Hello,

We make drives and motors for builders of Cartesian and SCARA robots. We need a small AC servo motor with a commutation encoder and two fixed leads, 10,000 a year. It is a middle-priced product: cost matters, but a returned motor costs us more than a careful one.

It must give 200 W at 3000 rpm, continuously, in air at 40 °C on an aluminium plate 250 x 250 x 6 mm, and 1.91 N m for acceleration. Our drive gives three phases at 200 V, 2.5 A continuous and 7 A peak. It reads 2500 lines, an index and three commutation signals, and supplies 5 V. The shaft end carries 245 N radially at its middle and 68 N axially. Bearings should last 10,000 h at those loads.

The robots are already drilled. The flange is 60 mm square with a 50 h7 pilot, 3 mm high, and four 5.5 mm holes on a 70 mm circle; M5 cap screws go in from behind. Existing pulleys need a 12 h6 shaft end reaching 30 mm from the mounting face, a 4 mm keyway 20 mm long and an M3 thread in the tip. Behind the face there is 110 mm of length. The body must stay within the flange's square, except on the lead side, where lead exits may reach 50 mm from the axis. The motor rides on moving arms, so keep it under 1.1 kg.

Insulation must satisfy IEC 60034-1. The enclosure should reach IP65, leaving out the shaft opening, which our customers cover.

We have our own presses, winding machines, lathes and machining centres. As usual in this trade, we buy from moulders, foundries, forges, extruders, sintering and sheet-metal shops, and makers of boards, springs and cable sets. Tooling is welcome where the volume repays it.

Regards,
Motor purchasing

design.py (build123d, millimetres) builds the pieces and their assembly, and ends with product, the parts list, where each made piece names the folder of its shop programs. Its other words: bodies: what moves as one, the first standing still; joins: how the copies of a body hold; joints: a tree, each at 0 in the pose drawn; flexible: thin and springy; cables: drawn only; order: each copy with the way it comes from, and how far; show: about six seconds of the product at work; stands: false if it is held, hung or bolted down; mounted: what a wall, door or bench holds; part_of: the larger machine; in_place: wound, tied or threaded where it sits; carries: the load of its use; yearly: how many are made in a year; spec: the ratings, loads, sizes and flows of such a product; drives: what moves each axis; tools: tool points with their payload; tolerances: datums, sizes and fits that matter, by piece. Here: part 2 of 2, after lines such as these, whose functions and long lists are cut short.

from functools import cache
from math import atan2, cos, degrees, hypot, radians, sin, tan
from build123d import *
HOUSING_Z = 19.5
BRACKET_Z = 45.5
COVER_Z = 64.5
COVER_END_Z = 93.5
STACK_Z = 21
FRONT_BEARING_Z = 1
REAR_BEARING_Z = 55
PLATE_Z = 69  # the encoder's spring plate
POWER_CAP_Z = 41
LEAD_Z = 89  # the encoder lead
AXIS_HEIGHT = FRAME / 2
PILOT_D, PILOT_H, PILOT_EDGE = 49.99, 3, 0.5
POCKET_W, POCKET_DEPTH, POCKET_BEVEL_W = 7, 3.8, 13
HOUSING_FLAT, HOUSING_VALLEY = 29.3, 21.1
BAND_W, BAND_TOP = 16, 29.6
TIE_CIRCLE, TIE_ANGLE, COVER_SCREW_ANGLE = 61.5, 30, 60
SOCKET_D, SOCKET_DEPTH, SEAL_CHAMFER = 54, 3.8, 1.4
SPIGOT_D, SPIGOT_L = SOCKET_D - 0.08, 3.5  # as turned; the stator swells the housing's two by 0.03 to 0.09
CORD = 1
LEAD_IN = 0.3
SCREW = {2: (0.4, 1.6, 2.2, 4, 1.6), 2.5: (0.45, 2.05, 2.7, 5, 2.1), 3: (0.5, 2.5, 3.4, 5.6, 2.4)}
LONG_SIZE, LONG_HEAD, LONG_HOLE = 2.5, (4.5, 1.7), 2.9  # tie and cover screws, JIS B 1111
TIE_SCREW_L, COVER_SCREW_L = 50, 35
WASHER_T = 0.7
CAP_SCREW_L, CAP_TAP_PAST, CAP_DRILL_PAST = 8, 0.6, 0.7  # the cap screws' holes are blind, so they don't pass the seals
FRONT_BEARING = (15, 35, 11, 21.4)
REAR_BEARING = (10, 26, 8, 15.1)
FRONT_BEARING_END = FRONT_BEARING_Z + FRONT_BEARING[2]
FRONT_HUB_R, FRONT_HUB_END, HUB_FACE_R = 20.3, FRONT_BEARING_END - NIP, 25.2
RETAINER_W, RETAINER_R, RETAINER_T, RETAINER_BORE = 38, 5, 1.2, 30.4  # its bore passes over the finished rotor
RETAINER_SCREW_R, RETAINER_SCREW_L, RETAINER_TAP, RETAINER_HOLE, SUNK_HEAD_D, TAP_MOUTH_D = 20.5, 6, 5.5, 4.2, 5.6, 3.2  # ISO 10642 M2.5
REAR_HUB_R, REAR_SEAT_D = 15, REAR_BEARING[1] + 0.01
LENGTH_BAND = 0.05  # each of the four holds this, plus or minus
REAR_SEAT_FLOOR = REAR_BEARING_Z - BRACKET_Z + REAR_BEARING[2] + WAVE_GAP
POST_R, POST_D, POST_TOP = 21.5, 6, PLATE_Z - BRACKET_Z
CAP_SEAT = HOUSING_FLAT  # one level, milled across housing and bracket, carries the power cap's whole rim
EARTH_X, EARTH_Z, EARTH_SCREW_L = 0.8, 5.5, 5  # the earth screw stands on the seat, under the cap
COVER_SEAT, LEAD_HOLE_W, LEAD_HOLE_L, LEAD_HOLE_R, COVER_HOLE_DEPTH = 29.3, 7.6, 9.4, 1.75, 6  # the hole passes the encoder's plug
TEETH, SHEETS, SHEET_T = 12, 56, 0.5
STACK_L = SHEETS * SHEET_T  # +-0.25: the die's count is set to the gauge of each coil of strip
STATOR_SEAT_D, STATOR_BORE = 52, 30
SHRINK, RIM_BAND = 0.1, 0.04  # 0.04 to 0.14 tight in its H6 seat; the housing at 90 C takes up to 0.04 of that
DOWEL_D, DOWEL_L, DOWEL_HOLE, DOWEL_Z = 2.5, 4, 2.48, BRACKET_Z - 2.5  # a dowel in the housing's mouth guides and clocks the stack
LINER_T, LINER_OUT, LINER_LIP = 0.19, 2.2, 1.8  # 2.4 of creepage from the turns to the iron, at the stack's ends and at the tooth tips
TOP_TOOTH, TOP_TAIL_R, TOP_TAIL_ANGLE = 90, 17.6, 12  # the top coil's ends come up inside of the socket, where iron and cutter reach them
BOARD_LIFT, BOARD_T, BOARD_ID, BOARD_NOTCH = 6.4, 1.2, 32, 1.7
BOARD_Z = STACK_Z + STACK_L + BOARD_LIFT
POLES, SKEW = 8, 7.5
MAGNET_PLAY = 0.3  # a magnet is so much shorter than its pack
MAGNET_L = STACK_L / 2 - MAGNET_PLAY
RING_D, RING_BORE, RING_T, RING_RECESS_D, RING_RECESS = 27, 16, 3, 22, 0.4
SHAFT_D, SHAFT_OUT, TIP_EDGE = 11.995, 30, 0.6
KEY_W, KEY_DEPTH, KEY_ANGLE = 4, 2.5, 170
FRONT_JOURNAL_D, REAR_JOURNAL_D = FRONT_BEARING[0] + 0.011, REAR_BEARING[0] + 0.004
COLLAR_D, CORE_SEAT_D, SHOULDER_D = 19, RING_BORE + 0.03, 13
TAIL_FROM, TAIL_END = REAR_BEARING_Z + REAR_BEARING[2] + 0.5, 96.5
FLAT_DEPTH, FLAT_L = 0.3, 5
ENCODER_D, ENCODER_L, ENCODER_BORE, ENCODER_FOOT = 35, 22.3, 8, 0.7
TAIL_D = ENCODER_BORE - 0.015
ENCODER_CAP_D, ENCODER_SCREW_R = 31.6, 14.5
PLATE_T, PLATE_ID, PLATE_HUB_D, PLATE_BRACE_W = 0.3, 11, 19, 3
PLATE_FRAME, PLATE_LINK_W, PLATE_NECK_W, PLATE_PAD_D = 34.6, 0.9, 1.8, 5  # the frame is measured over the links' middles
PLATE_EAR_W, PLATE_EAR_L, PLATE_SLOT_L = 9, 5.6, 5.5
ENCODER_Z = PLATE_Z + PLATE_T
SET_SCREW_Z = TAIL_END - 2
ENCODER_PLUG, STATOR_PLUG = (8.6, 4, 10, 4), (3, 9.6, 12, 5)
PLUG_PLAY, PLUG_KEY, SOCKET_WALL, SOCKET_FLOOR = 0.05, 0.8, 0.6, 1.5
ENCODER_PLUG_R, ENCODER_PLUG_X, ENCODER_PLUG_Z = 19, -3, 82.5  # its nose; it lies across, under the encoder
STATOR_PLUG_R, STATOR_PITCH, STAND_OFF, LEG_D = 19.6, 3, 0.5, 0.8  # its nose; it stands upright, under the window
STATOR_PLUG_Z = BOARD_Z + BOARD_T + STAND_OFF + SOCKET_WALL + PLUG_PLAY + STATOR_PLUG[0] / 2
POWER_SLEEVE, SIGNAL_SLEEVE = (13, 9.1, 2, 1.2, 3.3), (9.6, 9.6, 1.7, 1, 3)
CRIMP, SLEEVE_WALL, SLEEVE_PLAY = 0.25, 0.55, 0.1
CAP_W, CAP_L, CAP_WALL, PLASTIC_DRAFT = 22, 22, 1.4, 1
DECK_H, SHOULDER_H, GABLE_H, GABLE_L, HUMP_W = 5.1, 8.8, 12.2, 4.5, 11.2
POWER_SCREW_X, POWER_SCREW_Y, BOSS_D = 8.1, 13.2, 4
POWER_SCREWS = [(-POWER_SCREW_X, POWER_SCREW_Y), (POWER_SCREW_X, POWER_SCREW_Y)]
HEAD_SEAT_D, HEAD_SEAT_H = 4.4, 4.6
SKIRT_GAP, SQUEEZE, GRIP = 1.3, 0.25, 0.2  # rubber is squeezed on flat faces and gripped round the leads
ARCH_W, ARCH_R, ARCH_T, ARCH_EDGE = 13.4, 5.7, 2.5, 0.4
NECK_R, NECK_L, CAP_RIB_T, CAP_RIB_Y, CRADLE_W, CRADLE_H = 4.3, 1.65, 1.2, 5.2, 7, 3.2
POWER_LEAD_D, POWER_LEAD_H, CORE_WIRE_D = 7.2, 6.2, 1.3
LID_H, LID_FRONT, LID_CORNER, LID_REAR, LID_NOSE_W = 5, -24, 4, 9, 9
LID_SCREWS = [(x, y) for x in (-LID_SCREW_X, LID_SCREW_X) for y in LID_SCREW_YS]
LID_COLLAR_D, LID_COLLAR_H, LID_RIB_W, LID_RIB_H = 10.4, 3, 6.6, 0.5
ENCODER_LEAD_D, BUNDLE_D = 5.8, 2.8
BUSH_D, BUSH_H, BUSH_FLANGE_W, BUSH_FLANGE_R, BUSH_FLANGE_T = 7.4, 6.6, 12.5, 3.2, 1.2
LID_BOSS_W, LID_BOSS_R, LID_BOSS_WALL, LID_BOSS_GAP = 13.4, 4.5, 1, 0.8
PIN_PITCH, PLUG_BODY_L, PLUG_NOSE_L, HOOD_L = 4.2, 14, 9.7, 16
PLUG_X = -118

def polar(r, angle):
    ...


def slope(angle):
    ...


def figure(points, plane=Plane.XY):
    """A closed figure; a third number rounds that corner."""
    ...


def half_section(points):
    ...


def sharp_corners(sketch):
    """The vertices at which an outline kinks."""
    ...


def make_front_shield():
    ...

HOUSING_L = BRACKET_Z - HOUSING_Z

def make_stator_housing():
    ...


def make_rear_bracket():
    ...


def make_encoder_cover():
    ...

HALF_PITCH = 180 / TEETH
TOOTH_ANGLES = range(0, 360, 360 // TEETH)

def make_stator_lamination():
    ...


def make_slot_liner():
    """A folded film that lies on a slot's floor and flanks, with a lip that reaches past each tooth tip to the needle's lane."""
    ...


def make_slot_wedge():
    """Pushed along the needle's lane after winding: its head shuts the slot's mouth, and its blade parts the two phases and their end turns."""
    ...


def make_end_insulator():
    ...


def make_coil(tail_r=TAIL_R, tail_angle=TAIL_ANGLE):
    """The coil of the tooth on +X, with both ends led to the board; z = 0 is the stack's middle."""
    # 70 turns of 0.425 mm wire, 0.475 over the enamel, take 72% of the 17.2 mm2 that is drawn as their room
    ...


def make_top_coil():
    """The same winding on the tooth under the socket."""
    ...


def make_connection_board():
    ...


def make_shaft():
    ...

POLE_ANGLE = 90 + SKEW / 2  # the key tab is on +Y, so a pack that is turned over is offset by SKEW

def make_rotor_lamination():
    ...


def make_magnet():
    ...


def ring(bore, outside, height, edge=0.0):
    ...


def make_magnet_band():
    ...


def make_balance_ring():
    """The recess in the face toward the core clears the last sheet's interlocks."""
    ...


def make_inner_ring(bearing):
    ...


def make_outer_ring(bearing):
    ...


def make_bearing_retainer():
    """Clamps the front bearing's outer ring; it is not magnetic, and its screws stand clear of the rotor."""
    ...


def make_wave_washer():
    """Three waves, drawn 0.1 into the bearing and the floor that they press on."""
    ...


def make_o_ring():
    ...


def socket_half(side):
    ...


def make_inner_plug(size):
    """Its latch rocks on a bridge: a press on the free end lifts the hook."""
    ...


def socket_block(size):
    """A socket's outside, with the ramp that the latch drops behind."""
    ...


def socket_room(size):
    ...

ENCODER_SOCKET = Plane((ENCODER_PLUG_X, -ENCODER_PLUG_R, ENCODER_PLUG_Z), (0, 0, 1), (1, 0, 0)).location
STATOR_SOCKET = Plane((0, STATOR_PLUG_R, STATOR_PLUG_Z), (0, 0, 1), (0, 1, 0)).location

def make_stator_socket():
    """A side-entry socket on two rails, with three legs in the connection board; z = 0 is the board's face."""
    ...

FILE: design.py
# ================================================================ Encoder

def make_spring_plate():
    """A braced square of thin links: those of the posts give in X and those of the encoder in Y, while all are stiff along their length, against turning.

    It takes 60 N/mm across and 900 N m/rad in twist, is soft along the axis and unloaded as fitted; the slots turn the encoder 3.7 degrees each way.
    """
    inside, outside = PLATE_FRAME - PLATE_LINK_W, PLATE_FRAME + PLATE_LINK_W
    with BuildPart() as plate:
        with BuildSketch() as sketch:
            RectangleRounded(outside, outside, 2)
            Rectangle(inside, inside, mode=Mode.SUBTRACT)
            Circle(PLATE_HUB_D / 2)
            for angle in (45, -45):
                Rectangle(hypot(outside, outside), PLATE_BRACE_W, rotation=angle)
            RectangleRounded(outside, outside, 2, mode=Mode.INTERSECT)
            # A narrow neck ties each ear and each pad to the middle of its side
            with PolarLocations(POST_R, 2):
                RectangleRounded(PLATE_EAR_L, PLATE_EAR_W, 1.5)
                Rectangle(POST_R - PLATE_FRAME / 2, PLATE_NECK_W, align=(Align.MAX, Align.CENTER))
            with PolarLocations(ENCODER_SCREW_R, 2, 90):
                Circle(PLATE_PAD_D / 2 - 0.2)
                Rectangle(PLATE_FRAME / 2 - ENCODER_SCREW_R, 2 * PLATE_NECK_W, align=(Align.MIN, Align.CENTER))
            fillet(sharp_corners(sketch.sketch), 0.35)
            Circle(PLATE_ID / 2, mode=Mode.SUBTRACT)
            with PolarLocations(ENCODER_SCREW_R, 2, 90):
                Circle(SCREW[2][2] / 2, mode=Mode.SUBTRACT)
            with PolarLocations(POST_R, 2):
                SlotOverall(PLATE_SLOT_L, SCREW[2.5][2], rotation=90, mode=Mode.SUBTRACT)
        extrude(amount=PLATE_T)
    return plate.part


HUB_D, HUB_COLLAR_D, ENCODER_TAP = 11, 14, 6


def make_encoder_case():
    end = ENCODER_FOOT + ENCODER_L
    with BuildPart() as case:
        revolve(half_section([(HUB_D / 2 + 0.05, ENCODER_FOOT), (ENCODER_D / 2, ENCODER_FOOT), (ENCODER_D / 2, 8), (ENCODER_CAP_D / 2, 8),
                              (ENCODER_CAP_D / 2, end, 1), (HUB_D / 2 + 0.05, end)]), Axis.Z)
        with BuildSketch():
            with PolarLocations(ENCODER_SCREW_R, 2, 90):
                Circle(PLATE_PAD_D / 2 - 0.2)
        extrude(amount=ENCODER_FOOT)
        with PolarLocations(ENCODER_SCREW_R, 2, 90):
            Hole(2 / 2, ENCODER_TAP)
        # Side-entry socket on a foot, half a turn away from the lead
        with Locations(Pos(0, 0, -ENCODER_Z) * ENCODER_SOCKET):
            add(socket_block(ENCODER_PLUG))
            with Locations((0, 0, -SOCKET_FLOOR)):
                Box(2 * socket_half(ENCODER_PLUG[0]), ENCODER_PLUG_R - ENCODER_CAP_D / 2 + 1, SOCKET_FLOOR + ENCODER_PLUG[3], align=(Align.CENTER, Align.MAX, Align.MIN))
            add(socket_room(ENCODER_PLUG), mode=Mode.SUBTRACT)
    return case.part


def make_encoder_hub():
    collar, end = ENCODER_FOOT + ENCODER_L + 0.1, TAIL_END - ENCODER_Z + 0.2
    with BuildPart() as hub:
        revolve(half_section([(ENCODER_BORE / 2 + LEAD_IN, ENCODER_FOOT), (HUB_D / 2, ENCODER_FOOT), (HUB_D / 2, collar), (HUB_COLLAR_D / 2, collar),
                              (HUB_COLLAR_D / 2, end), (ENCODER_BORE / 2, end), (ENCODER_BORE / 2, ENCODER_FOOT + LEAD_IN)]), Axis.Z)
        with Locations((0, 0, SET_SCREW_Z - ENCODER_Z)), PolarLocations(HUB_COLLAR_D / 2, 2, 0, 180):
            Cylinder(3 / 2, HUB_COLLAR_D - ENCODER_BORE + 1, rotation=(0, 90, 0), mode=Mode.SUBTRACT)
    return hub.part


# ================================================================ Lead exits

def arch(radius, foot_w, foot_z, y):
    """An upright arch round the power lead, on the plane at y."""
    with BuildSketch(Plane.XZ.offset(-y)) as sketch:
        with BuildLine():
            Polyline((-radius, POWER_LEAD_H), (-foot_w / 2, foot_z), (foot_w / 2, foot_z), (radius, POWER_LEAD_H))
            ThreePointArc((radius, POWER_LEAD_H), (0, POWER_LEAD_H + radius), (-radius, POWER_LEAD_H))
        make_face()
    return sketch.sketch


def cap_plan(inset=0.0, z=0.0):
    x, front, rear = CAP_W / 2 - inset, inset, CAP_L - inset
    corner = max(2.5 - inset, 0.5)
    return figure([(-x, front, 1 - inset / 2), (x, front, 1 - inset / 2), (x, rear, corner), (-x, rear, corner)], Plane.XY.offset(z))


def cap_trimmings(inset):
    """What is taken off a block to leave the gable, the hump and the two decks; with an inset, the same for the room inside."""
    top, deck, hump, gable = GABLE_H - inset, DECK_H - inset, HUMP_W / 2 - inset, GABLE_L - inset
    fall = (GABLE_H - SHOULDER_H) / (CAP_W / 2 - HUMP_W / 2)
    with BuildPart() as waste:
        for side in (-1, 1):
            x = HUMP_W / 2 - inset / 3
            extrude(figure([(side * x, top), (side * (x + 7), top - 7 * fall), (side * (x + 7), top + 1), (side * x, top + 1)], Plane.XZ), amount=CAP_L, dir=(0, 1, 0))
            with BuildSketch(Plane.XY.offset(deck)):
                with Locations((side * (hump + CAP_W / 2), gable + CAP_L / 2)):
                    RectangleRounded(CAP_W, CAP_L, 0.8 + inset)
            extrude(amount=GABLE_H, taper=-PLASTIC_DRAFT)
        with BuildSketch(Plane.YZ):
            with BuildLine():
                curve = TangentArc((GABLE_L, top), (CAP_L - 1.5 - inset, deck), tangent=(1, -slope(10)))
                Polyline(curve @ 1, (CAP_L + 1, deck), (CAP_L + 1, GABLE_H + 1), (GABLE_L, GABLE_H + 1), curve @ 0)
            make_face()
        extrude(amount=CAP_W, both=True)
    return waste.part


def power_cap_room():
    with BuildPart() as room:
        extrude(cap_plan(CAP_WALL), amount=GABLE_H - CAP_WALL, taper=PLASTIC_DRAFT)
        add(cap_trimmings(CAP_WALL), mode=Mode.SUBTRACT)
    return room.part


def lead_notch():
    with BuildPart() as notch:
        extrude(arch(NECK_R, 2 * NECK_R + 0.4, 0, 0), amount=CAP_WALL + 0.4, dir=(0, 1, 0))
    return notch.part


@cache
def power_cap_outside():
    with BuildPart() as body:
        extrude(cap_plan(), amount=GABLE_H, taper=PLASTIC_DRAFT)
        add(cap_trimmings(0), mode=Mode.SUBTRACT)
        fillet(body.edges().filter_by(lambda e: e.center().Z > DECK_H + 1 and abs(e.center().X) > 1 and e.length > CAP_L / 2), 0.7)
    return body.part


def make_power_cap():
    with BuildPart() as cap:
        add(power_cap_outside())
        add(power_cap_room(), mode=Mode.SUBTRACT)
        add(lead_notch(), mode=Mode.SUBTRACT)
        # The sleeve's flange stands between the gable's two walls, and two webs keep it from turning
        with BuildSketch(Plane.XY.offset(DECK_H - CAP_WALL)):
            with GridLocations(POWER_SLEEVE[0] + 2 * SLEEVE_PLAY + CAP_RIB_T, 0, 2, 1):
                with Locations((0, GABLE_L / 2)):
                    Rectangle(CAP_RIB_T, GABLE_L - CAP_WALL)
        extrude(amount=SHOULDER_H + 0.8 - DECK_H + CAP_WALL, taper=-PLASTIC_DRAFT / 2)
        # Two ribs press the skirt down behind the seam of housing and bracket
        with BuildSketch():
            with GridLocations(CAP_W / 2 + HUMP_W / 2 - CAP_WALL, 0, 2, 1):
                with Locations((0, CAP_RIB_Y)):
                    Rectangle(CAP_W / 2 - HUMP_W / 2, CAP_RIB_T)
        extrude(amount=DECK_H - 0.5, taper=-PLASTIC_DRAFT)
        # The screw bosses pass through the grommet's skirt and limit its squeeze
        with BuildSketch(Plane.XY.offset(-SKIRT_GAP)):
            with Locations(*POWER_SCREWS):
                Circle(BOSS_D / 2)
        extrude(amount=SKIRT_GAP + DECK_H - 0.5, taper=-PLASTIC_DRAFT)
        with BuildSketch(Plane.XY.offset(DECK_H)):
            with Locations(*POWER_SCREWS):
                Circle(SCREW[2][2] / 2)
        extrude(amount=-SKIRT_GAP - DECK_H, taper=-PLASTIC_DRAFT / 2, mode=Mode.SUBTRACT)
        with BuildSketch(Plane.XY.offset(HEAD_SEAT_H)):
            with Locations(*POWER_SCREWS):
                Circle(HEAD_SEAT_D / 2)
        extrude(amount=DECK_H - HEAD_SEAT_H, taper=-5 * PLASTIC_DRAFT, mode=Mode.SUBTRACT)
    return cap.part


BARREL_END = NECK_L + POWER_SLEEVE[3] + POWER_SLEEVE[4]
ARCH_FOOT = BAND_TOP - CAP_SEAT - SKIRT_GAP  # the arch stands on the housing's band


def skirt_opening():
    """The earth lug and the stator's plug lie in it; it leaves a ring of rubber round each screw boss."""
    wide, narrow = CAP_W / 2 - 2 * CAP_WALL, POWER_SCREW_X - BOSS_D / 2 - 0.8
    front, rear = CAP_RIB_Y + CAP_RIB_T / 2 + 0.2, CAP_L - CAP_WALL - 0.2
    before, behind = POWER_SCREW_Y - BOSS_D / 2 - 0.8, POWER_SCREW_Y + BOSS_D / 2 + 0.8
    right = [(wide, front, 0.6), (wide, before, 0.6), (narrow, before, 2), (narrow, behind, 2), (wide, behind, 0.6), (wide, rear, 0.6)]
    return figure(right + [(-p[0], *p[1:]) for p in right[::-1]])


def make_grommet():
    """Arch and neck round the lead, on a skirt that seals under the cap."""
    with BuildPart() as grommet:
        extrude(arch(ARCH_R, ARCH_W, ARCH_FOOT, 0), amount=ARCH_T, dir=(0, -1, 0))
        fillet(grommet.edges().group_by(Axis.Y)[0].filter_by(lambda e: e.center().Z > 0), ARCH_EDGE)
        extrude(cap_plan(z=-SKIRT_GAP), amount=SKIRT_GAP + SQUEEZE, dir=(0, 0, 1))
        extrude(arch(NECK_R + GRIP, 2 * (NECK_R + GRIP) + 0.4, 0, 0), amount=NECK_L, dir=(0, 1, 0))
        with Locations((0, 0, POWER_LEAD_H)):
            Cylinder(POWER_LEAD_D / 2, CAP_L, rotation=(90, 0, 0), mode=Mode.SUBTRACT)
        # The sleeve's barrel presses on a cradle, which seals the seam between the cap's two ribs; the skirt grips both screw bosses
        with BuildSketch():
            with Locations((0, CAP_RIB_Y - 0.4)):
                RectangleRounded(CRADLE_W, 2 * CAP_RIB_T, 0.5)
        extrude(amount=CRADLE_H)
        extrude(Plane.XZ.offset(-BARREL_END) * Pos(0, POWER_LEAD_H + SQUEEZE) * crimp_section(POWER_LEAD_D), amount=POWER_SLEEVE[4], mode=Mode.SUBTRACT)
        extrude(skirt_opening(), amount=2 * SKIRT_GAP, both=True, mode=Mode.SUBTRACT)
        with Locations(*POWER_SCREWS):
            Hole(BOSS_D / 2 - GRIP)
    return grommet.part


def lid_plan():
    right = [(CAP_W / 2, LID_FRONT, 1.8), (CAP_W / 2, LID_CORNER, 2.5), (LID_NOSE_W / 2, LID_REAR, 5)]
    return figure(right + [(-p[0], *p[1:]) for p in right[::-1]])


def lid_room():
    with BuildPart() as room:
        with BuildSketch():
            add(lid_plan())
            offset(amount=-CAP_WALL)
        extrude(amount=LID_H - CAP_WALL - 0.2, taper=PLASTIC_DRAFT)
    return room.part


LID_TOP = LID_H + LID_COLLAR_H


@cache
def encoder_cap_outside():
    with BuildPart() as body:
        extrude(lid_plan(), amount=LID_H, taper=PLASTIC_DRAFT)
        fillet(body.edges().group_by(Axis.Z)[-1], 0.4)
        with BuildSketch(Plane.XY.offset(LID_H)):
            with Locations((0, (LID_FRONT + 3) / 2)):
                RectangleRounded(LID_RIB_W, -LID_FRONT - 3, 1.5)
        extrude(amount=LID_RIB_H, taper=40)
        revolve(half_section([(0, LID_H), (LID_COLLAR_D / 2 + 0.5, LID_H), (LID_COLLAR_D / 2, LID_H + 0.6, 1), (LID_COLLAR_D / 2 - 0.9, LID_TOP, 0.8), (0, LID_TOP)]), Axis.Z)
    return body.part


def make_encoder_cap():
    seat = BUSH_FLANGE_T - SQUEEZE
    with BuildPart() as cap:
        add(encoder_cap_outside())
        # Hollow underside with four screw bosses, and a double wall that presses the bush's flange on the sleeve and round it on the cover
        add(lid_room(), mode=Mode.SUBTRACT)
        with BuildSketch():
            with Locations(*LID_SCREWS):
                Circle(BOSS_D / 2 + 0.1)
        extrude(amount=LID_H - 1, taper=-PLASTIC_DRAFT)
        with BuildSketch(Plane.XY.offset(seat)):
            RectangleRounded(LID_BOSS_W, LID_BOSS_W, LID_BOSS_R)
        extrude(amount=LID_H - 1 - seat, taper=-PLASTIC_DRAFT)
        groove = BUSH_D / 2 + 0.1 + LID_BOSS_WALL
        revolve(half_section([(groove, seat), (groove + LID_BOSS_GAP, seat), (groove + LID_BOSS_GAP - 0.05, LID_H - CAP_WALL - 0.2), (groove + 0.05, LID_H - CAP_WALL - 0.2)]),
                Axis.Z, mode=Mode.SUBTRACT)
        revolve(half_section([(0, seat), (BUSH_D / 2 + 0.1, seat), (BUSH_D / 2 - GRIP, BUSH_H),
                              (ENCODER_LEAD_D / 2 + 0.15, BUSH_H), (ENCODER_LEAD_D / 2 + 0.1, LID_TOP), (0, LID_TOP)]), Axis.Z, mode=Mode.SUBTRACT)
        with BuildSketch(Plane.XY.offset(LID_H)):
            with Locations(*LID_SCREWS):
                Circle(SCREW[2][2] / 2)
        extrude(amount=-LID_H, taper=-PLASTIC_DRAFT / 2, mode=Mode.SUBTRACT)
    return cap.part


def make_lead_bush():
    """The cap's taper closes it on the lead and presses its flange on the cover."""
    with BuildPart() as bush:
        with BuildSketch():
            RectangleRounded(BUSH_FLANGE_W, BUSH_FLANGE_W, BUSH_FLANGE_R)
        extrude(amount=BUSH_FLANGE_T)
        revolve(half_section([(0, BUSH_FLANGE_T), (BUSH_D / 2 + 0.1, BUSH_FLANGE_T), (BUSH_D / 2, BUSH_H), (0, BUSH_H)]), Axis.Z)
        Hole(ENCODER_LEAD_D / 2)
    return bush.part


# ================================================================ Standard parts

@cache
def make_screw(size, length, head=None):
    """A pan head screw with a cross recess."""
    head_d, head_h = head or SCREW[size][3:]
    tip = 0.12 * size
    with BuildPart() as screw:
        with BuildSketch(Plane.XZ):
            with BuildLine():
                Polyline((0.29 * head_d, head_h), (0, head_h), (0, -length), (size / 2 - tip, -length), (size / 2, tip - length), (size / 2, 0), (head_d / 2, 0), (head_d / 2, 0.45 * head_h))
                TangentArc((head_d / 2, 0.45 * head_h), (0.29 * head_d, head_h), tangent=(0, 1))
            make_face()
        revolve(axis=Axis.Z)
        for plane in (Plane.XZ, Plane.YZ):
            wing = [(-0.28 * head_d, head_h), (-0.08 * head_d, 0.3 * head_h), (0.08 * head_d, 0.3 * head_h), (0.28 * head_d, head_h)]
            extrude(figure(wing, plane), amount=0.06 * head_d, both=True, mode=Mode.SUBTRACT)
    return screw.part


def make_spring_washer(size):
    with BuildPart() as washer:
        add(ring(size + 0.1, size + 2.4, WASHER_T))
        Box(2 * size, 0.3, 4 * WASHER_T, align=(Align.MIN, Align.CENTER, Align.CENTER), mode=Mode.SUBTRACT)
    return washer.part


def make_set_screw():
    with BuildPart() as screw:
        revolve(half_section([(0, 0), (1.5, 0), (1.5, -2.64), (1.14, -3), (0, -3)]), Axis.Z)
        with BuildSketch():
            RegularPolygon(0.75, 6, major_radius=False)
        extrude(amount=-1.2, mode=Mode.SUBTRACT)
    return screw.part


def make_sunk_screw(size, length):
    """A countersunk socket screw; z = 0 is the top of its head."""
    r, tip = size / 2, 0.1 * size
    with BuildPart() as screw:
        revolve(half_section([(0, 0), (SUNK_HEAD_D / 2, 0), (r, r - SUNK_HEAD_D / 2), (r, tip - length), (r - tip, -length), (0, -length)]), Axis.Z)
        with BuildSketch():
            RegularPolygon(0.75, 6, major_radius=False)
        extrude(amount=-1.1, mode=Mode.SUBTRACT)
    return screw.part


def make_dowel():
    with BuildPart() as dowel:
        Cylinder(DOWEL_D / 2, DOWEL_L, align=(Align.CENTER, Align.CENTER, Align.MIN))
        chamfer(dowel.edges().filter_by(GeomType.CIRCLE), DOWEL_D / 10)
    return dowel.part


def crimp_section(lead_d):
    with BuildSketch() as hexagon:
        RegularPolygon(lead_d / 2 - CRIMP + SLEEVE_WALL, 6, major_radius=False, rotation=30)
        fillet(hexagon.vertices(), 2)
    return hexagon.sketch


def make_sleeve(lead_d, size):
    """As crimped into a lead's jacket; its flange takes pull, push and twist into a rigid pocket."""
    width, height, corner, thickness, barrel = size
    with BuildPart() as sleeve:
        with BuildSketch():
            RectangleRounded(width, height, corner)
        extrude(amount=thickness)
        extrude(crimp_section(lead_d), amount=thickness + barrel)
        Hole(lead_d / 2 - CRIMP)
    return sleeve.part


LUG_T, LUG_RING_D, LUG_BARREL_D, LUG_BARREL_L = 0.7, 5.6, 2.6, 3
LUG_MOUTH = (4.8, -0.8, LUG_BARREL_D / 2 + LUG_T / 2)


def make_earth_lug():
    """A flag terminal: its barrel lies beside the ring, along Y."""
    x, y, z = LUG_MOUTH
    with BuildPart() as lug:
        with BuildSketch():
            Circle(LUG_RING_D / 2)
            Polygon((0, 0), (0, -LUG_RING_D / 2 + 0.3), (x, y - LUG_BARREL_L), (x, y), align=None)
            Circle(1.6, mode=Mode.SUBTRACT)
        extrude(amount=LUG_T)
        with BuildSketch(Plane.XZ.offset(-y)):
            with Locations((x, z)):
                Circle(LUG_BARREL_D / 2)
                Circle(CORE_WIRE_D / 2, mode=Mode.SUBTRACT)
        extrude(amount=LUG_BARREL_L)
    return lug.part


def plug_height(rows):
    return rows * PIN_PITCH + 1.4


def make_plug(columns, rows, hood=0):
    """A latching 4.2 mm pitch plug with a keyed tower for each contact; the lead enters at the origin and the towers point along -X."""
    w, h = plug_height(columns), plug_height(rows)
    with BuildPart() as plug:
        with BuildSketch(Plane.YZ.offset(-hood)):
            RectangleRounded(w, h, 0.6)
        extrude(amount=-PLUG_BODY_L)
        if hood:
            extrude(figure([(0, -6, 1), (0, 6, 1), (-hood / 2, 6), (-hood, w / 2), (-hood, -w / 2), (-hood / 2, -6)]), amount=h / 2, both=True)
        with BuildSketch(Plane.YZ.offset(-hood - PLUG_BODY_L)):
            with GridLocations(PIN_PITCH, PIN_PITCH, columns, rows):
                add(figure([(-1.7, -1.7), (1.7, -1.7), (1.7, 1.7, 1.2), (-1.7, 1.7, 1.2)]))
                Circle(1.1, mode=Mode.SUBTRACT)
        extrude(amount=-PLUG_NOSE_L)
        latch = [(-2, 2), (-7, 2), (-7, -0.5), (-9, -0.5), (-9, 2), (-17, 2), (-17, 1), (-19, 2), (-19, 3), (-2, 3)]
        extrude(figure([(x - hood, z + h / 2) for x, z in latch], Plane.XZ), amount=1.7, both=True)
    return plug.part


# ================================================================ Places

MOTOR = Plane((0, 0, AXIS_HEIGHT), (-1, 0, 0), (0, 1, 0)).location
OVER = Rot(0, 180, 0)


def at(z, angle=0.0, r=0.0):
    """A place on the frame: a station on the axis, turned about it and moved outward."""
    return MOTOR * Pos(0, 0, z) * Rot(0, 0, angle) * Pos(r, 0, 0)


def on_rotor(z, angle=0.0, r=0.0):
    return at(z, KEY_ANGLE + angle, r)


def point(x, y, z):
    """A point given about the motor's axis, in the product's frame."""
    return [-x, z, y + AXIS_HEIGHT]


POWER_CAP = Pos(0, POWER_CAP_Z, AXIS_HEIGHT + CAP_SEAT + SKIRT_GAP)
LID = Pos(0, LEAD_Z, AXIS_HEIGHT + COVER_SEAT)
EARTH = Pos(EARTH_X, BRACKET_Z + EARTH_Z, AXIS_HEIGHT + CAP_SEAT)
POWER_LEAD_Y = 18
QUARTERS = range(0, 360, 90)
MAGNET_PLACES = [(STACK_Z + (row * STACK_L + MAGNET_PLAY) / 2, POLE_ANGLE + (row - 1) * SKEW + k * 360 / POLES) for row in (0, 1) for k in range(POLES)]

if __name__ == "__main__":
    stator_sheet, rotor_sheet, magnet, coil, liner = make_stator_lamination(), make_rotor_lamination(), make_magnet(), make_coil(), make_slot_liner()
    wedge, retainer_screw = make_slot_wedge(), make_sunk_screw(2.5, RETAINER_SCREW_L)
    insulator, balance_ring, o_ring, washer, set_screw = make_end_insulator(), make_balance_ring(), make_o_ring(), make_spring_washer(LONG_SIZE), make_set_screw()
    assembly = Compound(children=[
        at(0) * make_front_shield(),  # Front shield-1
        at(HOUSING_Z) * make_stator_housing(),  # Stator housing-1
        at(BRACKET_Z) * make_rear_bracket(),  # Rear bracket-1
        at(COVER_Z) * make_encoder_cover(),  # Encoder cover-1
        *[at(z) * o_ring for z in (HOUSING_Z - CORD / 2, BRACKET_Z + CORD / 2, COVER_Z + CORD / 2)],  # O-ring
        *[at(POCKET_DEPTH - WASHER_T, TIE_ANGLE + a, TIE_CIRCLE / 2) * OVER * make_screw(LONG_SIZE, TIE_SCREW_L, LONG_HEAD) for a in QUARTERS],  # Tie screw
        *[at(POCKET_DEPTH, TIE_ANGLE + a, TIE_CIRCLE / 2) * OVER * washer for a in QUARTERS],  # Spring washer
        *[at(COVER_END_Z, COVER_SCREW_ANGLE + a, TIE_CIRCLE / 2) * washer for a in QUARTERS],  # Spring washer
        *[at(COVER_END_Z + WASHER_T, COVER_SCREW_ANGLE + a, TIE_CIRCLE / 2) * make_screw(LONG_SIZE, COVER_SCREW_L, LONG_HEAD) for a in QUARTERS],  # Cover screw
        *[at(STACK_Z + k * SHEET_T) * stator_sheet for k in range(SHEETS)],  # Stator lamination
        *[at(STACK_Z - LINER_OUT, a + HALF_PITCH) * liner for a in TOOTH_ANGLES],  # Slot liner
        at(STACK_Z) * OVER * insulator,  # End insulator-1
        at(STACK_Z + STACK_L) * insulator,  # End insulator-2
        *[at(STACK_Z + STACK_L / 2, a) * coil for a in TOOTH_ANGLES if a != TOP_TOOTH],  # Coil
        at(STACK_Z + STACK_L / 2, TOP_TOOTH) * make_top_coil(),  # Top coil-1
        *[at(STACK_Z + STACK_L / 2, a + HALF_PITCH) * wedge for a in TOOTH_ANGLES],  # Slot wedge
        at(BOARD_Z) * make_connection_board(),  # Connection board-1
        at(BOARD_Z + BOARD_T) * make_stator_socket(),  # Stator socket-1
        Pos(0, DOWEL_Z, AXIS_HEIGHT + CAP_SEAT - DOWEL_L) * make_dowel(),  # Stator dowel-1
        on_rotor(0) * make_shaft(),  # Shaft-1
        on_rotor(STACK_Z - RING_T) * balance_ring,  # Balance ring-1
        on_rotor(STACK_Z + STACK_L + RING_T) * OVER * balance_ring,  # Balance ring-2
        *[on_rotor(STACK_Z + (k + 1) * SHEET_T) * OVER * rotor_sheet for k in range(SHEETS // 2)],  # Rotor lamination
        *[on_rotor(STACK_Z + k * SHEET_T) * rotor_sheet for k in range(SHEETS // 2, SHEETS)],  # Rotor lamination
        *[on_rotor(z, angle) * magnet for z, angle in MAGNET_PLACES],  # Magnet
        on_rotor(STACK_Z) * make_magnet_band(),  # Magnet band-1

        at(FRONT_BEARING_Z) * make_outer_ring(FRONT_BEARING),  # Front bearing outer-1
        at(FRONT_BEARING_Z) * make_inner_ring(FRONT_BEARING),  # Front bearing inner-1
        at(REAR_BEARING_Z) * make_outer_ring(REAR_BEARING),  # Rear bearing outer-1
        at(REAR_BEARING_Z) * make_inner_ring(REAR_BEARING),  # Rear bearing inner-1
        at(FRONT_BEARING_END) * make_bearing_retainer(),  # Bearing retainer-1
        *[at(FRONT_BEARING_END + RETAINER_T, 45 + a, RETAINER_SCREW_R) * retainer_screw for a in QUARTERS],  # Retainer screw
        at(REAR_BEARING_Z + REAR_BEARING[2]) * make_wave_washer(),  # Wave washer-1
        EARTH * make_earth_lug(),  # Earth lug-1
        EARTH * Pos(0, 0, LUG_T) * make_spring_washer(3),  # Earth washer-1
        EARTH * Pos(0, 0, LUG_T + WASHER_T) * make_screw(3, EARTH_SCREW_L),  # Earth screw-1
        at(PLATE_Z) * make_spring_plate(),  # Spring plate-1
        at(ENCODER_Z) * make_encoder_case(),  # Encoder case-1
        on_rotor(ENCODER_Z) * make_encoder_hub(),  # Encoder hub-1
        *[at(PLATE_Z, a, ENCODER_SCREW_R) * OVER * make_screw(2, 5) for a in (90, 270)],  # Encoder screw
        *[at(ENCODER_Z, a, POST_R) * make_screw(2.5, 6) for a in (0, 180)],  # Plate screw
        *[on_rotor(SET_SCREW_Z, a, TAIL_D / 2 - FLAT_DEPTH + 3) * Rot(0, 90, 0) * set_screw for a in (0, 90)],  # Set screw
        MOTOR * ENCODER_SOCKET * make_inner_plug(ENCODER_PLUG),  # Encoder plug-1
        MOTOR * STATOR_SOCKET * make_inner_plug(STATOR_PLUG),  # Stator plug-1
        POWER_CAP * make_grommet(),  # Grommet-1
        POWER_CAP * Pos(0, NECK_L, POWER_LEAD_H) * Rot(-90, 0, 0) * make_sleeve(POWER_LEAD_D, POWER_SLEEVE),  # Power sleeve-1
        POWER_CAP * make_power_cap(),  # Power cap-1
        LID * OVER * make_sleeve(ENCODER_LEAD_D, SIGNAL_SLEEVE),  # Signal sleeve-1
        LID * make_lead_bush(),  # Lead bush-1
        LID * make_encoder_cap(),  # Encoder cap-1
        *[POWER_CAP * Pos(x, y, HEAD_SEAT_H) * make_screw(2, CAP_SCREW_L) for x, y in POWER_SCREWS],  # Cap screw
        *[LID * Pos(x, y, LID_H) * make_screw(2, CAP_SCREW_L) for x, y in LID_SCREWS],  # Cap screw
        Pos(PLUG_X, POWER_LEAD_Y, plug_height(2) / 2) * make_plug(2, 2),  # Power plug-1
        Pos(PLUG_X, LEAD_Z, plug_height(3) / 2) * make_plug(5, 3, HOOD_L),  # Signal plug-1
    ])


# ================================================================ Product

def copies(name, count, first=1):
    return [f"{name}-{k}" for k in range(first, first + count)]


def world(direction):
    """A direction given about the motor's axis, in the product's frame."""
    return [-direction[0], direction[2], direction[1]]


def radial(angle):
    return world((*polar(1, angle), 0))


def put(names, way=None, travel=None):
    step = {"put": [names] if isinstance(names, str) else names}
    return step | {"from": way, "travel": travel} if way else step


def held_size(diameter, z, band):
    """A round seat on the axis and its band, for the drawing."""
    return {"at": [diameter / 2, 0, z], "size": band}


def held_face(r, z):
    """A turned face whose distance from the first datum sets the bearings' preload."""
    return {"at": [r, 0, z], "place": LENGTH_BAND}


def long_screw(length):
    return {"bought": f"pan head screw JIS B 1111 M{LONG_SIZE} x {length}, class 8.8", "material": "steel", "finish": "nickel",
            "threads": [{"male": True, "d": LONG_SIZE, "pitch": SCREW[LONG_SIZE][0], "from": [0, 0, 0], "to": [0, 0, -length]}]}


BACK, FRONT, UP, DOWN, LEFT = [0, 1, 0], [0, -1, 0], [0, 0, 1], [0, 0, -1], [-1, 0, 0]
STATOR_SHEETS, ROTOR_SHEETS = copies("Stator lamination", SHEETS), copies("Rotor lamination", SHEETS)
FRONT_PACK, REAR_PACK = ROTOR_SHEETS[:SHEETS // 2], ROTOR_SHEETS[SHEETS // 2:]
COILS, LINERS, WEDGES, MAGNETS = copies("Coil", TEETH - 1), copies("Slot liner", TEETH), copies("Slot wedge", TEETH), copies("Magnet", 2 * POLES)
COILS.insert(TOOTH_ANGLES.index(TOP_TOOTH), "Top coil-1")
WIRE = "enamelled copper winding wire 0.425 mm, grade 2, class F, 5.8 m (70 turns, 0.70 ohm)"
# The shaft's flats lie in line with poles, and the plate's posts with teeth; the encoder is ordered with its tracks clocked to its set screws
ENCODER = "hollow-shaft encoder 35 mm, bore 8, 2500 lines, A B Z and 8-pole U V W line drivers, 5 V 0.2 A, rated to 115 C"
LEAD_LEVEL = CAP_SEAT + SKIRT_GAP + POWER_LEAD_H
JACKET_END = POWER_CAP_Z + BARREL_END + 0.4
SIGNAL_JACKET_END = COVER_SEAT - SIGNAL_SLEEVE[3] - SIGNAL_SLEEVE[4]
CORE_OFFSET, CORE_BEND, BUNDLE_BEND, LOOP_R = 0.8, 4.8, 8.5, 21
JOINT_R = (SOCKET_D / 2 + SEAL_CHAMFER + HOUSING_FLAT) / 2  # on the frame's joint faces
TIE_DATUM = [*polar((TIE_CIRCLE - LONG_HOLE) / 2, TIE_ANGLE), HOUSING_L / 2]  # in a tie screw's hole


def free_lead(x, y, plug_rows):
    down, radius = PLUG_X + 32, 26
    rest = plug_height(plug_rows) / 2
    return [["frame", [x, y, 96], UP], ["frame", [(x + down) / 2, y, 96 + (x - down) / 2], LEFT], ["frame", [down, y, 96], DOWN],
            ["frame", [down, y, rest + radius], DOWN], ["frame", [down - radius, y, rest], LEFT], ["frame", [PLUG_X, y, rest], LEFT]]


def core(side, level, colour, *rest):
    """One of the power lead's four cores, from its quarter of the jacket's end."""
    return {"d": CORE_WIRE_D, "finish": colour, "through": [["frame", point(side * CORE_OFFSET, LEAD_LEVEL + level * CORE_OFFSET, JACKET_END), BACK], *rest]}


def phase_core(side, level, way, colour):
    """Along the cap's hump and down into one way of the stator's plug."""
    x, top = way * STATOR_PITCH, STATOR_PLUG_R + STATOR_PLUG[2]
    return core(side, level, colour, ["frame", point(x, top + CORE_BEND, STATOR_PLUG_Z - CORE_BEND), BACK], ["frame", point(x, top, STATOR_PLUG_Z), DOWN])


def earth_core():
    """Past the earth screw and round, in a half turn, into the lug."""
    mouth = (EARTH * Pos(*LUG_MOUTH)).position
    start = Vector(CORE_OFFSET, mouth.Y, AXIS_HEIGHT + LEAD_LEVEL - CORE_OFFSET)
    across = mouth - start
    apex = start + across / 2 + Vector(BACK) * across.length / 2
    return core(-1, -1, "green plastic", ["frame", list(start), BACK], ["frame", list(apex), list(across.normalized())], ["frame", list(mouth), FRONT])


def signal_bundle():
    """The sleeved cores make half a turn round the encoder: 60 mm, enough to plug them in with the cover held back."""
    x, y = polar(BUNDLE_BEND, 240)
    return {"d": BUNDLE_D, "finish": "grey plastic", "through": [
        ["frame", point(0, SIGNAL_JACKET_END, LEAD_Z), DOWN], ["frame", point(BUNDLE_BEND + x, SIGNAL_JACKET_END + y, LEAD_Z), radial(-30)],
        ["frame", point(LOOP_R, -3, (LEAD_Z + ENCODER_PLUG_Z) / 2), world((0, -1, -0.2))],
        ["frame", point(ENCODER_PLUG_X + ENCODER_PLUG[2], -ENCODER_PLUG_R, ENCODER_PLUG_Z), radial(180)]]}


def pack(sheets, way):
    """The die presses each sheet on the one before, and parts the packs by count."""
    return [put(sheets[0]), *[put(sheet, way, 5) for sheet in sheets[1:]]]


product = {
    "name": "AC servo motor, 60 mm flange, 200 W",
    "yearly": 10000,
    "part_of": "Cartesian or SCARA robot",
    "pieces": {
        # The shield is painted before it is turned, which leaves the mounting face and the pilot's rim bright
        "Front shield": {"folder": "front_shield", "material": "aluminium A380", "finish": "black paint"},
        "Stator housing": {"folder": "stator_housing", "material": "aluminium 6063-T6", "finish": "black paint"},
        "Rear bracket": {"folder": "rear_bracket", "material": "aluminium A380", "finish": "black paint"},
        "Encoder cover": {"folder": "encoder_cover", "material": "aluminium A380", "finish": "black paint"},
        "Shaft": {"folder": "shaft", "material": "steel C45", "finish": "steel"},
        "Stator lamination": {"folder": "stator_lamination", "material": "electrical steel M400-50A", "finish": "steel"},
        "Rotor lamination": {"folder": "rotor_lamination", "material": "electrical steel M400-50A", "finish": "steel"},
        # The liner is class F film, polyester faced with aramid paper
        "Slot liner": {"folder": "slot_liner", "material": "PET", "finish": "white plastic"},
        "End insulator": {"folder": "end_insulator", "material": "PBT-GF30 V0", "finish": "black plastic"},
        "Slot wedge": {"folder": "slot_wedge", "material": "PBT-GF30 V0", "finish": "black plastic"},
        "Connection board": {"folder": "connection_board", "material": "FR4", "finish": "green plastic"},
        "Balance ring": {"folder": "balance_ring", "material": "brass C360", "finish": "brass"},
        "Bearing retainer": {"folder": "bearing_retainer", "material": "stainless steel 304", "finish": "stainless steel"},
        "Spring plate": {"folder": "spring_plate", "material": "stainless spring steel 301", "finish": "stainless steel", "flexible": True},
        "Power cap": {"folder": "power_cap", "material": "PA6-GF30 V0", "finish": "black plastic"},
        "Grommet": {"folder": "grommet", "material": "rubber NBR", "finish": "black rubber"},
        "Encoder cap": {"folder": "encoder_cap", "material": "PC V0", "finish": "black plastic"},
        "Lead bush": {"folder": "lead_bush", "material": "rubber NBR", "finish": "black rubber"},
        "Coil": {"bought": WIRE, "material": "copper", "finish": "copper", "grams": 7.4},
        "Top coil": {"bought": f"{WIRE}, ends led inward", "material": "copper", "finish": "copper", "grams": 7.4},
        "Magnet": {"bought": f"NdFeB arc magnet N45UH, 8.6 x {MAGNET_L:g} x 2.4, nickel plated", "material": "NdFeB", "finish": "nickel", "grams": 1.7},
        "Magnet band": {"bought": "glass fibre banding tape with epoxy, 0.2 mm", "material": "glass fibre", "finish": "#d8cf9a plastic", "grams": 0.9},
        "Front bearing outer": {"bought": "BEARING 6202", "grams": 31},
        "Front bearing inner": {"bought": "BEARING 6202", "grams": 14},
        "Rear bearing outer": {"bought": "BEARING 6000", "grams": 13},
        "Rear bearing inner": {"bought": "BEARING 6000", "grams": 6},
        "Wave washer": {"bought": "wave washer 19 x 25.4 x 0.4, free height 1.75, 95 N at 1.2", "material": "spring steel", "finish": "blackened steel", "grams": 0.7, "flexible": True},
        "O-ring": {"bought": "ORING 54x1", "material": "rubber NBR"},
        "Encoder case": {"bought": ENCODER, "material": "PBT-GF30", "finish": "black plastic", "grams": 38,
                         "threads": [{"male": False, "d": 2, "pitch": 0.4, "from": [0, y, 0], "to": [0, y, ENCODER_TAP]} for y in (-ENCODER_SCREW_R, ENCODER_SCREW_R)]},
        "Encoder hub": {"bought": ENCODER, "material": "stainless steel 303", "finish": "stainless steel", "grams": 11,
                        "threads": [{"male": False, "d": 3, "pitch": 0.5, "from": [*polar(HUB_COLLAR_D / 2, a), SET_SCREW_Z - ENCODER_Z],
                                     "to": [*polar(ENCODER_BORE / 2, a), SET_SCREW_Z - ENCODER_Z]} for a in (0, 90)]},
        "Encoder plug": {"bought": "keyed latching crimp plug, 16 ways, 1 mm pitch, 1 A", "material": "PA6", "finish": "white plastic", "grams": 0.5},
        "Stator plug": {"bought": "keyed latching crimp plug, 3 ways, 3 mm pitch, 300 V 7 A", "material": "PA6 V0", "finish": "white plastic", "grams": 0.6},
        "Stator socket": {"bought": "keyed side-entry board socket, 3 ways, 3 mm pitch, 300 V 7 A", "material": "PA6-GF30 V0", "finish": "white plastic", "grams": 0.5},
        "Power plug": {"bought": "keyed latching plug, 4 ways, 4.2 mm pitch, 600 V 9 A", "material": "PA6", "finish": "white plastic", "grams": 3},
        "Signal plug": {"bought": "keyed latching plug with cable clamp, 15 ways, 4.2 mm pitch", "material": "PA6", "finish": "white plastic", "grams": 13},
        "Power sleeve": {"bought": "flanged crimp sleeve for 7.2 mm cable, hexagon crimp", "material": "brass", "finish": "tin", "grams": 1.3},
        "Signal sleeve": {"bought": "flanged crimp sleeve for 5.8 mm screened cable, hexagon crimp", "material": "brass", "finish": "tin", "grams": 0.9},
        "Earth lug": {"bought": "crimp flag ring terminal M3, 0.5 to 1 mm2", "material": "copper", "finish": "tin", "grams": 0.3},
        "Stator dowel": {"bought": f"ISO2338 {DOWEL_D}x{DOWEL_L}"},
        "Tie screw": long_screw(TIE_SCREW_L),
        "Cover screw": long_screw(COVER_SCREW_L),
        "Earth screw": {"bought": f"ISO7045 M3x{EARTH_SCREW_L}", "finish": "nickel"},
        # The small screws have a nylon locking patch on their threads
        "Retainer screw": {"bought": f"ISO10642 M2.5x{RETAINER_SCREW_L}", "finish": "stainless steel"},
        "Plate screw": {"bought": "ISO7045 M2.5x6", "finish": "nickel"},
        "Encoder screw": {"bought": "ISO7045 M2x5", "finish": "nickel"},
        "Cap screw": {"bought": f"ISO7045 M2x{CAP_SCREW_L}", "finish": "nickel"},
        "Set screw": {"bought": "ISO4026 M3x3"},
        "Spring washer": {"bought": "split spring washer M2.5, captive on its screw", "material": "spring steel", "finish": "nickel", "grams": 0.07},
        "Earth washer": {"bought": "split spring washer M3, captive on its screw", "material": "spring steel", "finish": "nickel", "grams": 0.08},
    },
    "bodies": {
        "frame": ["Front shield-1"],
        "rotor": ["Shaft-1", *copies("Balance ring", 2), *ROTOR_SHEETS, *MAGNETS, "Magnet band-1", "Front bearing inner-1", "Rear bearing inner-1",
                  "Encoder hub-1", *copies("Set screw", 2)],
    },
    "joins": [
        # The stator's stack and the rotor's two packs leave their dies interlocked; the stack is shrunk into the housing
        *[[a, b, "press"] for sheets in (STATOR_SHEETS, FRONT_PACK, REAR_PACK) for a, b in zip(sheets, sheets[1:])],
        *[[sheet, "Stator housing-1", "press"] for sheet in STATOR_SHEETS[:int((DOWEL_Z - STACK_Z) / SHEET_T)]],
        ["Stator dowel-1", "Stator housing-1", "press"],
        # One dip in varnish binds stack, liners, insulators, coils, wedges and board wherever they touch
        ["End insulator-1", STATOR_SHEETS[0], "glue"], ["End insulator-2", STATOR_SHEETS[-1], "glue"], ["Connection board-1", "End insulator-2", "glue"],
        *[[name, liner, "glue"] for names in (COILS, WEDGES) for name, liner in zip(names, LINERS)],
        *[[coil, "End insulator-2", "glue"] for coil in COILS],
        *[[name, "Connection board-1", "solder"] for name in (*COILS, "Stator socket-1")],
        *[[name, "Shaft-1", "press"] for name in (*copies("Balance ring", 2), "Front bearing inner-1", "Rear bearing inner-1")],
        # One bead of retaining compound takes up the play of each pack's bore and tab, and keeps the brass rings fast when they are hot
        *[[sheet, "Shaft-1", "glue"] for sheet in ROTOR_SHEETS],
        ["Balance ring-1", ROTOR_SHEETS[0], "glue"], ["Balance ring-2", ROTOR_SHEETS[-1], "glue"],
        # Each magnet is bonded to all the sheets under it, and the band is cured in epoxy over all the magnets
        *[[name, ROTOR_SHEETS[SHEETS // 4 + k // POLES * SHEETS // 2], "glue"] for k, name in enumerate(MAGNETS)],
        ["Magnet band-1", "Magnet-1", "tie"],
        ["Encoder plug-1", "Encoder case-1", "snap"], ["Stator plug-1", "Stator socket-1", "snap"],
        # Sleeves, lug and plugs are also crimped on the cables
    ],
    # Bands lie about the sizes as drawn: pilot 50 h7, rear seat 26 G6, shaft end 12 h6, journals 15 m5 and 10 k5
    "tolerances": {
        "Front shield": {"datums": [[JOINT_R, 0, HOUSING_Z], [SOCKET_D / 2, 0, HOUSING_Z - SPIGOT_L / 2], TIE_DATUM],
                         "features": [held_face(FRONT_BEARING[1] / 2 - 1, FRONT_BEARING_Z), held_size(FRONT_BEARING[1], FRONT_HUB_END / 2, "H6"),
                                      held_size(PILOT_D, -PILOT_H / 2, [-0.015, 0.01])]},
        "Stator housing": {"datums": [[JOINT_R, 0, 0], [SPIGOT_D / 2, 0, -SPIGOT_L / 2], TIE_DATUM],
                           "features": [held_face(JOINT_R, HOUSING_L), held_size(STATOR_SEAT_D, HOUSING_L / 2, "H6")]},
        "Rear bracket": {"datums": [[JOINT_R, 0, 0], [SOCKET_D / 2, 0, SPIGOT_L / 2], [0, CAP_SEAT, SPIGOT_L / 2]],
                         "features": [held_face(REAR_SEAT_D / 2 - 1, REAR_SEAT_FLOOR), held_size(REAR_SEAT_D, REAR_SEAT_FLOOR - REAR_BEARING[2] / 2, [-0.003, 0.01])]},
        "Shaft": {"datums": [[COLLAR_D / 2 - 1, 0, FRONT_BEARING_END], [FRONT_JOURNAL_D / 2, 0, FRONT_BEARING_END / 2]],
                  "features": [held_face(SHOULDER_D / 2 - 1, REAR_BEARING_Z), held_size(SHAFT_D, -SHAFT_OUT / 2, [-0.006, 0.005]),
                               held_size(FRONT_JOURNAL_D, FRONT_BEARING_END / 2, "js5"), held_size(REAR_JOURNAL_D, REAR_BEARING_Z + REAR_BEARING[2] / 2, "js5")]},
        "Stator lamination": {"features": [held_size(STATOR_SEAT_D + SHRINK, SHEET_T / 2, [-RIM_BAND, RIM_BAND])]},
    },
    "joints": [{"name": "shaft", "type": "hinge", "on": "frame", "moves": "rotor", "at": [0, 0, AXIS_HEIGHT], "axis": FRONT}],
    # 280 turns a phase give 0.38 N m/A cold. With the magnets at 100 C: 0.64 N m at 1.85 A and, the teeth saturating, 1.91 N m at 6.2 A.
    # At 2.8 ohms a phase the rated torque costs 29 W cold and 40 W hot: on a housing at 90 C the class F winding is at about 115 C, and 125 C where hottest.
    # The speed is the rated 3000 rpm, which takes 115 V at peak torque; the drive can take it to 5000 rpm
    "drives": [{"joint": "shaft", "by": ["Coil-1", "Magnet-1"], "rated": 0.64, "peak": 1.91, "speed": 18000, "brake": False}],
    "tools": [{"on": "Shaft-1", "at": [0, -SHAFT_OUT / 2, AXIS_HEIGHT], "payload_kg": 25}],
    "carries": [{"on": ["Shaft-1"], "newtons": 245}],
    "stands": False,
    "mounted": ["Front shield-1"],
    # Motor rail: three phases from the servo drive, 200 V, 1.85 A rated and 6.2 A peak, through the power plug (9 A) and the 4 x 0.5 mm2 lead.
    #   U, V and W end in the stator's plug (7 A), on the connection board, which links four coils in series to a phase and closes the star.
    #   Earth ends on the lug, under a screw of its own on the bracket's bare seat.
    # Encoder rail: 5 V 0.2 A from the drive, through the signal plug and the screened lead, which returns A, B, Z, U, V and W as six pairs.
    # The motor has no brake, fan, fuse or stop button: the drive is fused, limits current and heating, and its stop circuit cuts the motor rail.
    "cables": [
        {"d": POWER_LEAD_D, "finish": "black rubber", "through": [
            ["frame", point(0, LEAD_LEVEL, JACKET_END), FRONT], ["frame", point(0, LEAD_LEVEL, POWER_CAP_Z - 0.5), FRONT],
            ["frame", [1.8, POWER_LEAD_Y, 90], UP], *free_lead(1.8, POWER_LEAD_Y, 2)]},
        phase_core(1, 1, 1, "red plastic"), phase_core(1, -1, 0, "white plastic"), phase_core(-1, 1, -1, "black plastic"), earth_core(),
        {"d": ENCODER_LEAD_D, "finish": "black rubber", "through": [["frame", point(0, SIGNAL_JACKET_END, LEAD_Z), UP], *free_lead(0, LEAD_Z, 3)]},
        signal_bundle(),
    ],
    "order": [
        {"group": "stack", "steps": pack(STATOR_SHEETS, BACK)},
        {"group": "front pack", "steps": pack(FRONT_PACK[::-1], FRONT)},
        {"group": "rear pack", "steps": pack(REAR_PACK, BACK)},
        {"group": "board", "steps": [put("Connection board-1"), put("Stator socket-1", BACK, 5)]},
        {"group": "stator", "steps": [
            put("@stack"),
            put(LINERS, BACK, 35),
            put("End insulator-1", FRONT, 10),
            put("End insulator-2", BACK, 10),
            {"put": COILS, "in_place": "wound"},
            put(WEDGES, FRONT, 45),
            put("@board", BACK, 10)]},
        {"group": "wound housing", "steps": [
            put("Stator housing-1"), put("Stator dowel-1", UP, 10), put("@stator", BACK, 45), put("O-ring-1", FRONT, 15), put("O-ring-2", BACK, 15)]},
        {"group": "rotor", "steps": [
            put("Shaft-1"),
            put("Balance ring-1", BACK, 85),
            put("@front pack", BACK, 80),
            put("@rear pack", BACK, 65),
            put("Balance ring-2", BACK, 55),
            *[put(name, radial(KEY_ANGLE + angle), 10) for name, (_, angle) in zip(MAGNETS, MAGNET_PLACES)],
            {"put": ["Magnet band-1"], "in_place": "wound"},
            put(["Front bearing inner-1", "Front bearing outer-1"], FRONT, 50),
            put(["Rear bearing inner-1", "Rear bearing outer-1"], BACK, 45)]},
        {"group": "bracket", "steps": [put("Rear bracket-1"), put("Wave washer-1", FRONT, 25), put("O-ring-3", BACK, 10)]},
        {"group": "encoder", "steps": [
            put(["Encoder case-1", "Encoder hub-1"]), put("Spring plate-1", FRONT, 10), put(copies("Encoder screw", 2), FRONT, 10)]},
        put("Front shield-1"),
        put("@rotor", BACK, 55),
        put("Bearing retainer-1", BACK, 90),
        put(copies("Retainer screw", 4), BACK, 90),
        put("@wound housing", BACK, 90),
        put("@bracket", BACK, 55),
        put(copies("Spring washer", 4), FRONT, 10),
        put(copies("Tie screw", 4), FRONT, 60),
        put("@encoder", BACK, 35),
        put(copies("Plate screw", 2), BACK, 35),
        put("Set screw-1", radial(KEY_ANGLE), 10),
        put("Set screw-2", radial(KEY_ANGLE + 90), 10),
        # Each lead comes complete with its plugs, sleeve and rubber, and the signal lead with its cap.
        # The encoder's plug is passed through the cover and latched in the open, before the cover is pushed home
        put("Encoder plug-1", LEFT, 20),
        put("Encoder cover-1", BACK, 40),
        put(copies("Spring washer", 4, 5), BACK, 10),
        put(copies("Cover screw", 4), BACK, 45),
        put("Signal sleeve-1", UP, 10),
        put("Lead bush-1", UP, 10),
        put("Encoder cap-1", UP, 15),
        put("Earth lug-1", UP, 15),
        put("Earth washer-1", UP, 15),
        put("Earth screw-1", UP, 15),
        put("Stator plug-1", UP, 20),
        put("Grommet-1", UP, 15),
        put("Power sleeve-1", UP, 15),
        put("Power cap-1", UP, 20),
        put(copies("Cap screw", 6), UP, 15),
        put(["Power plug-1", "Signal plug-1"], LEFT, 20),
    ],
    "show": [{"move": {"shaft": 90}, "seconds": 0.7}, {"move": {"shaft": 180}, "seconds": 0.7}, {"move": {"shaft": -180}, "seconds": 1.4},
             {"move": {"shaft": 1080}, "seconds": 3.2, "steady": True}],
    "spec": {
        "grams": 950,
        "volts": 200, "watts": 200,  # three phases from a servo drive, never straight from the mains; watts at the shaft
        "mates": [["Front shield-1", "PCD 70"]],
        "loads": [{"on": "Shaft-1", "newtons": 245, "way": DOWN, "at": [0, -SHAFT_OUT / 2, AXIS_HEIGHT]},
                  {"on": "Shaft-1", "newtons": 68, "way": BACK, "at": [0, -SHAFT_OUT, AXIS_HEIGHT]},
                  {"joint": "shaft", "newton_metres": 1.91}],
    },
}
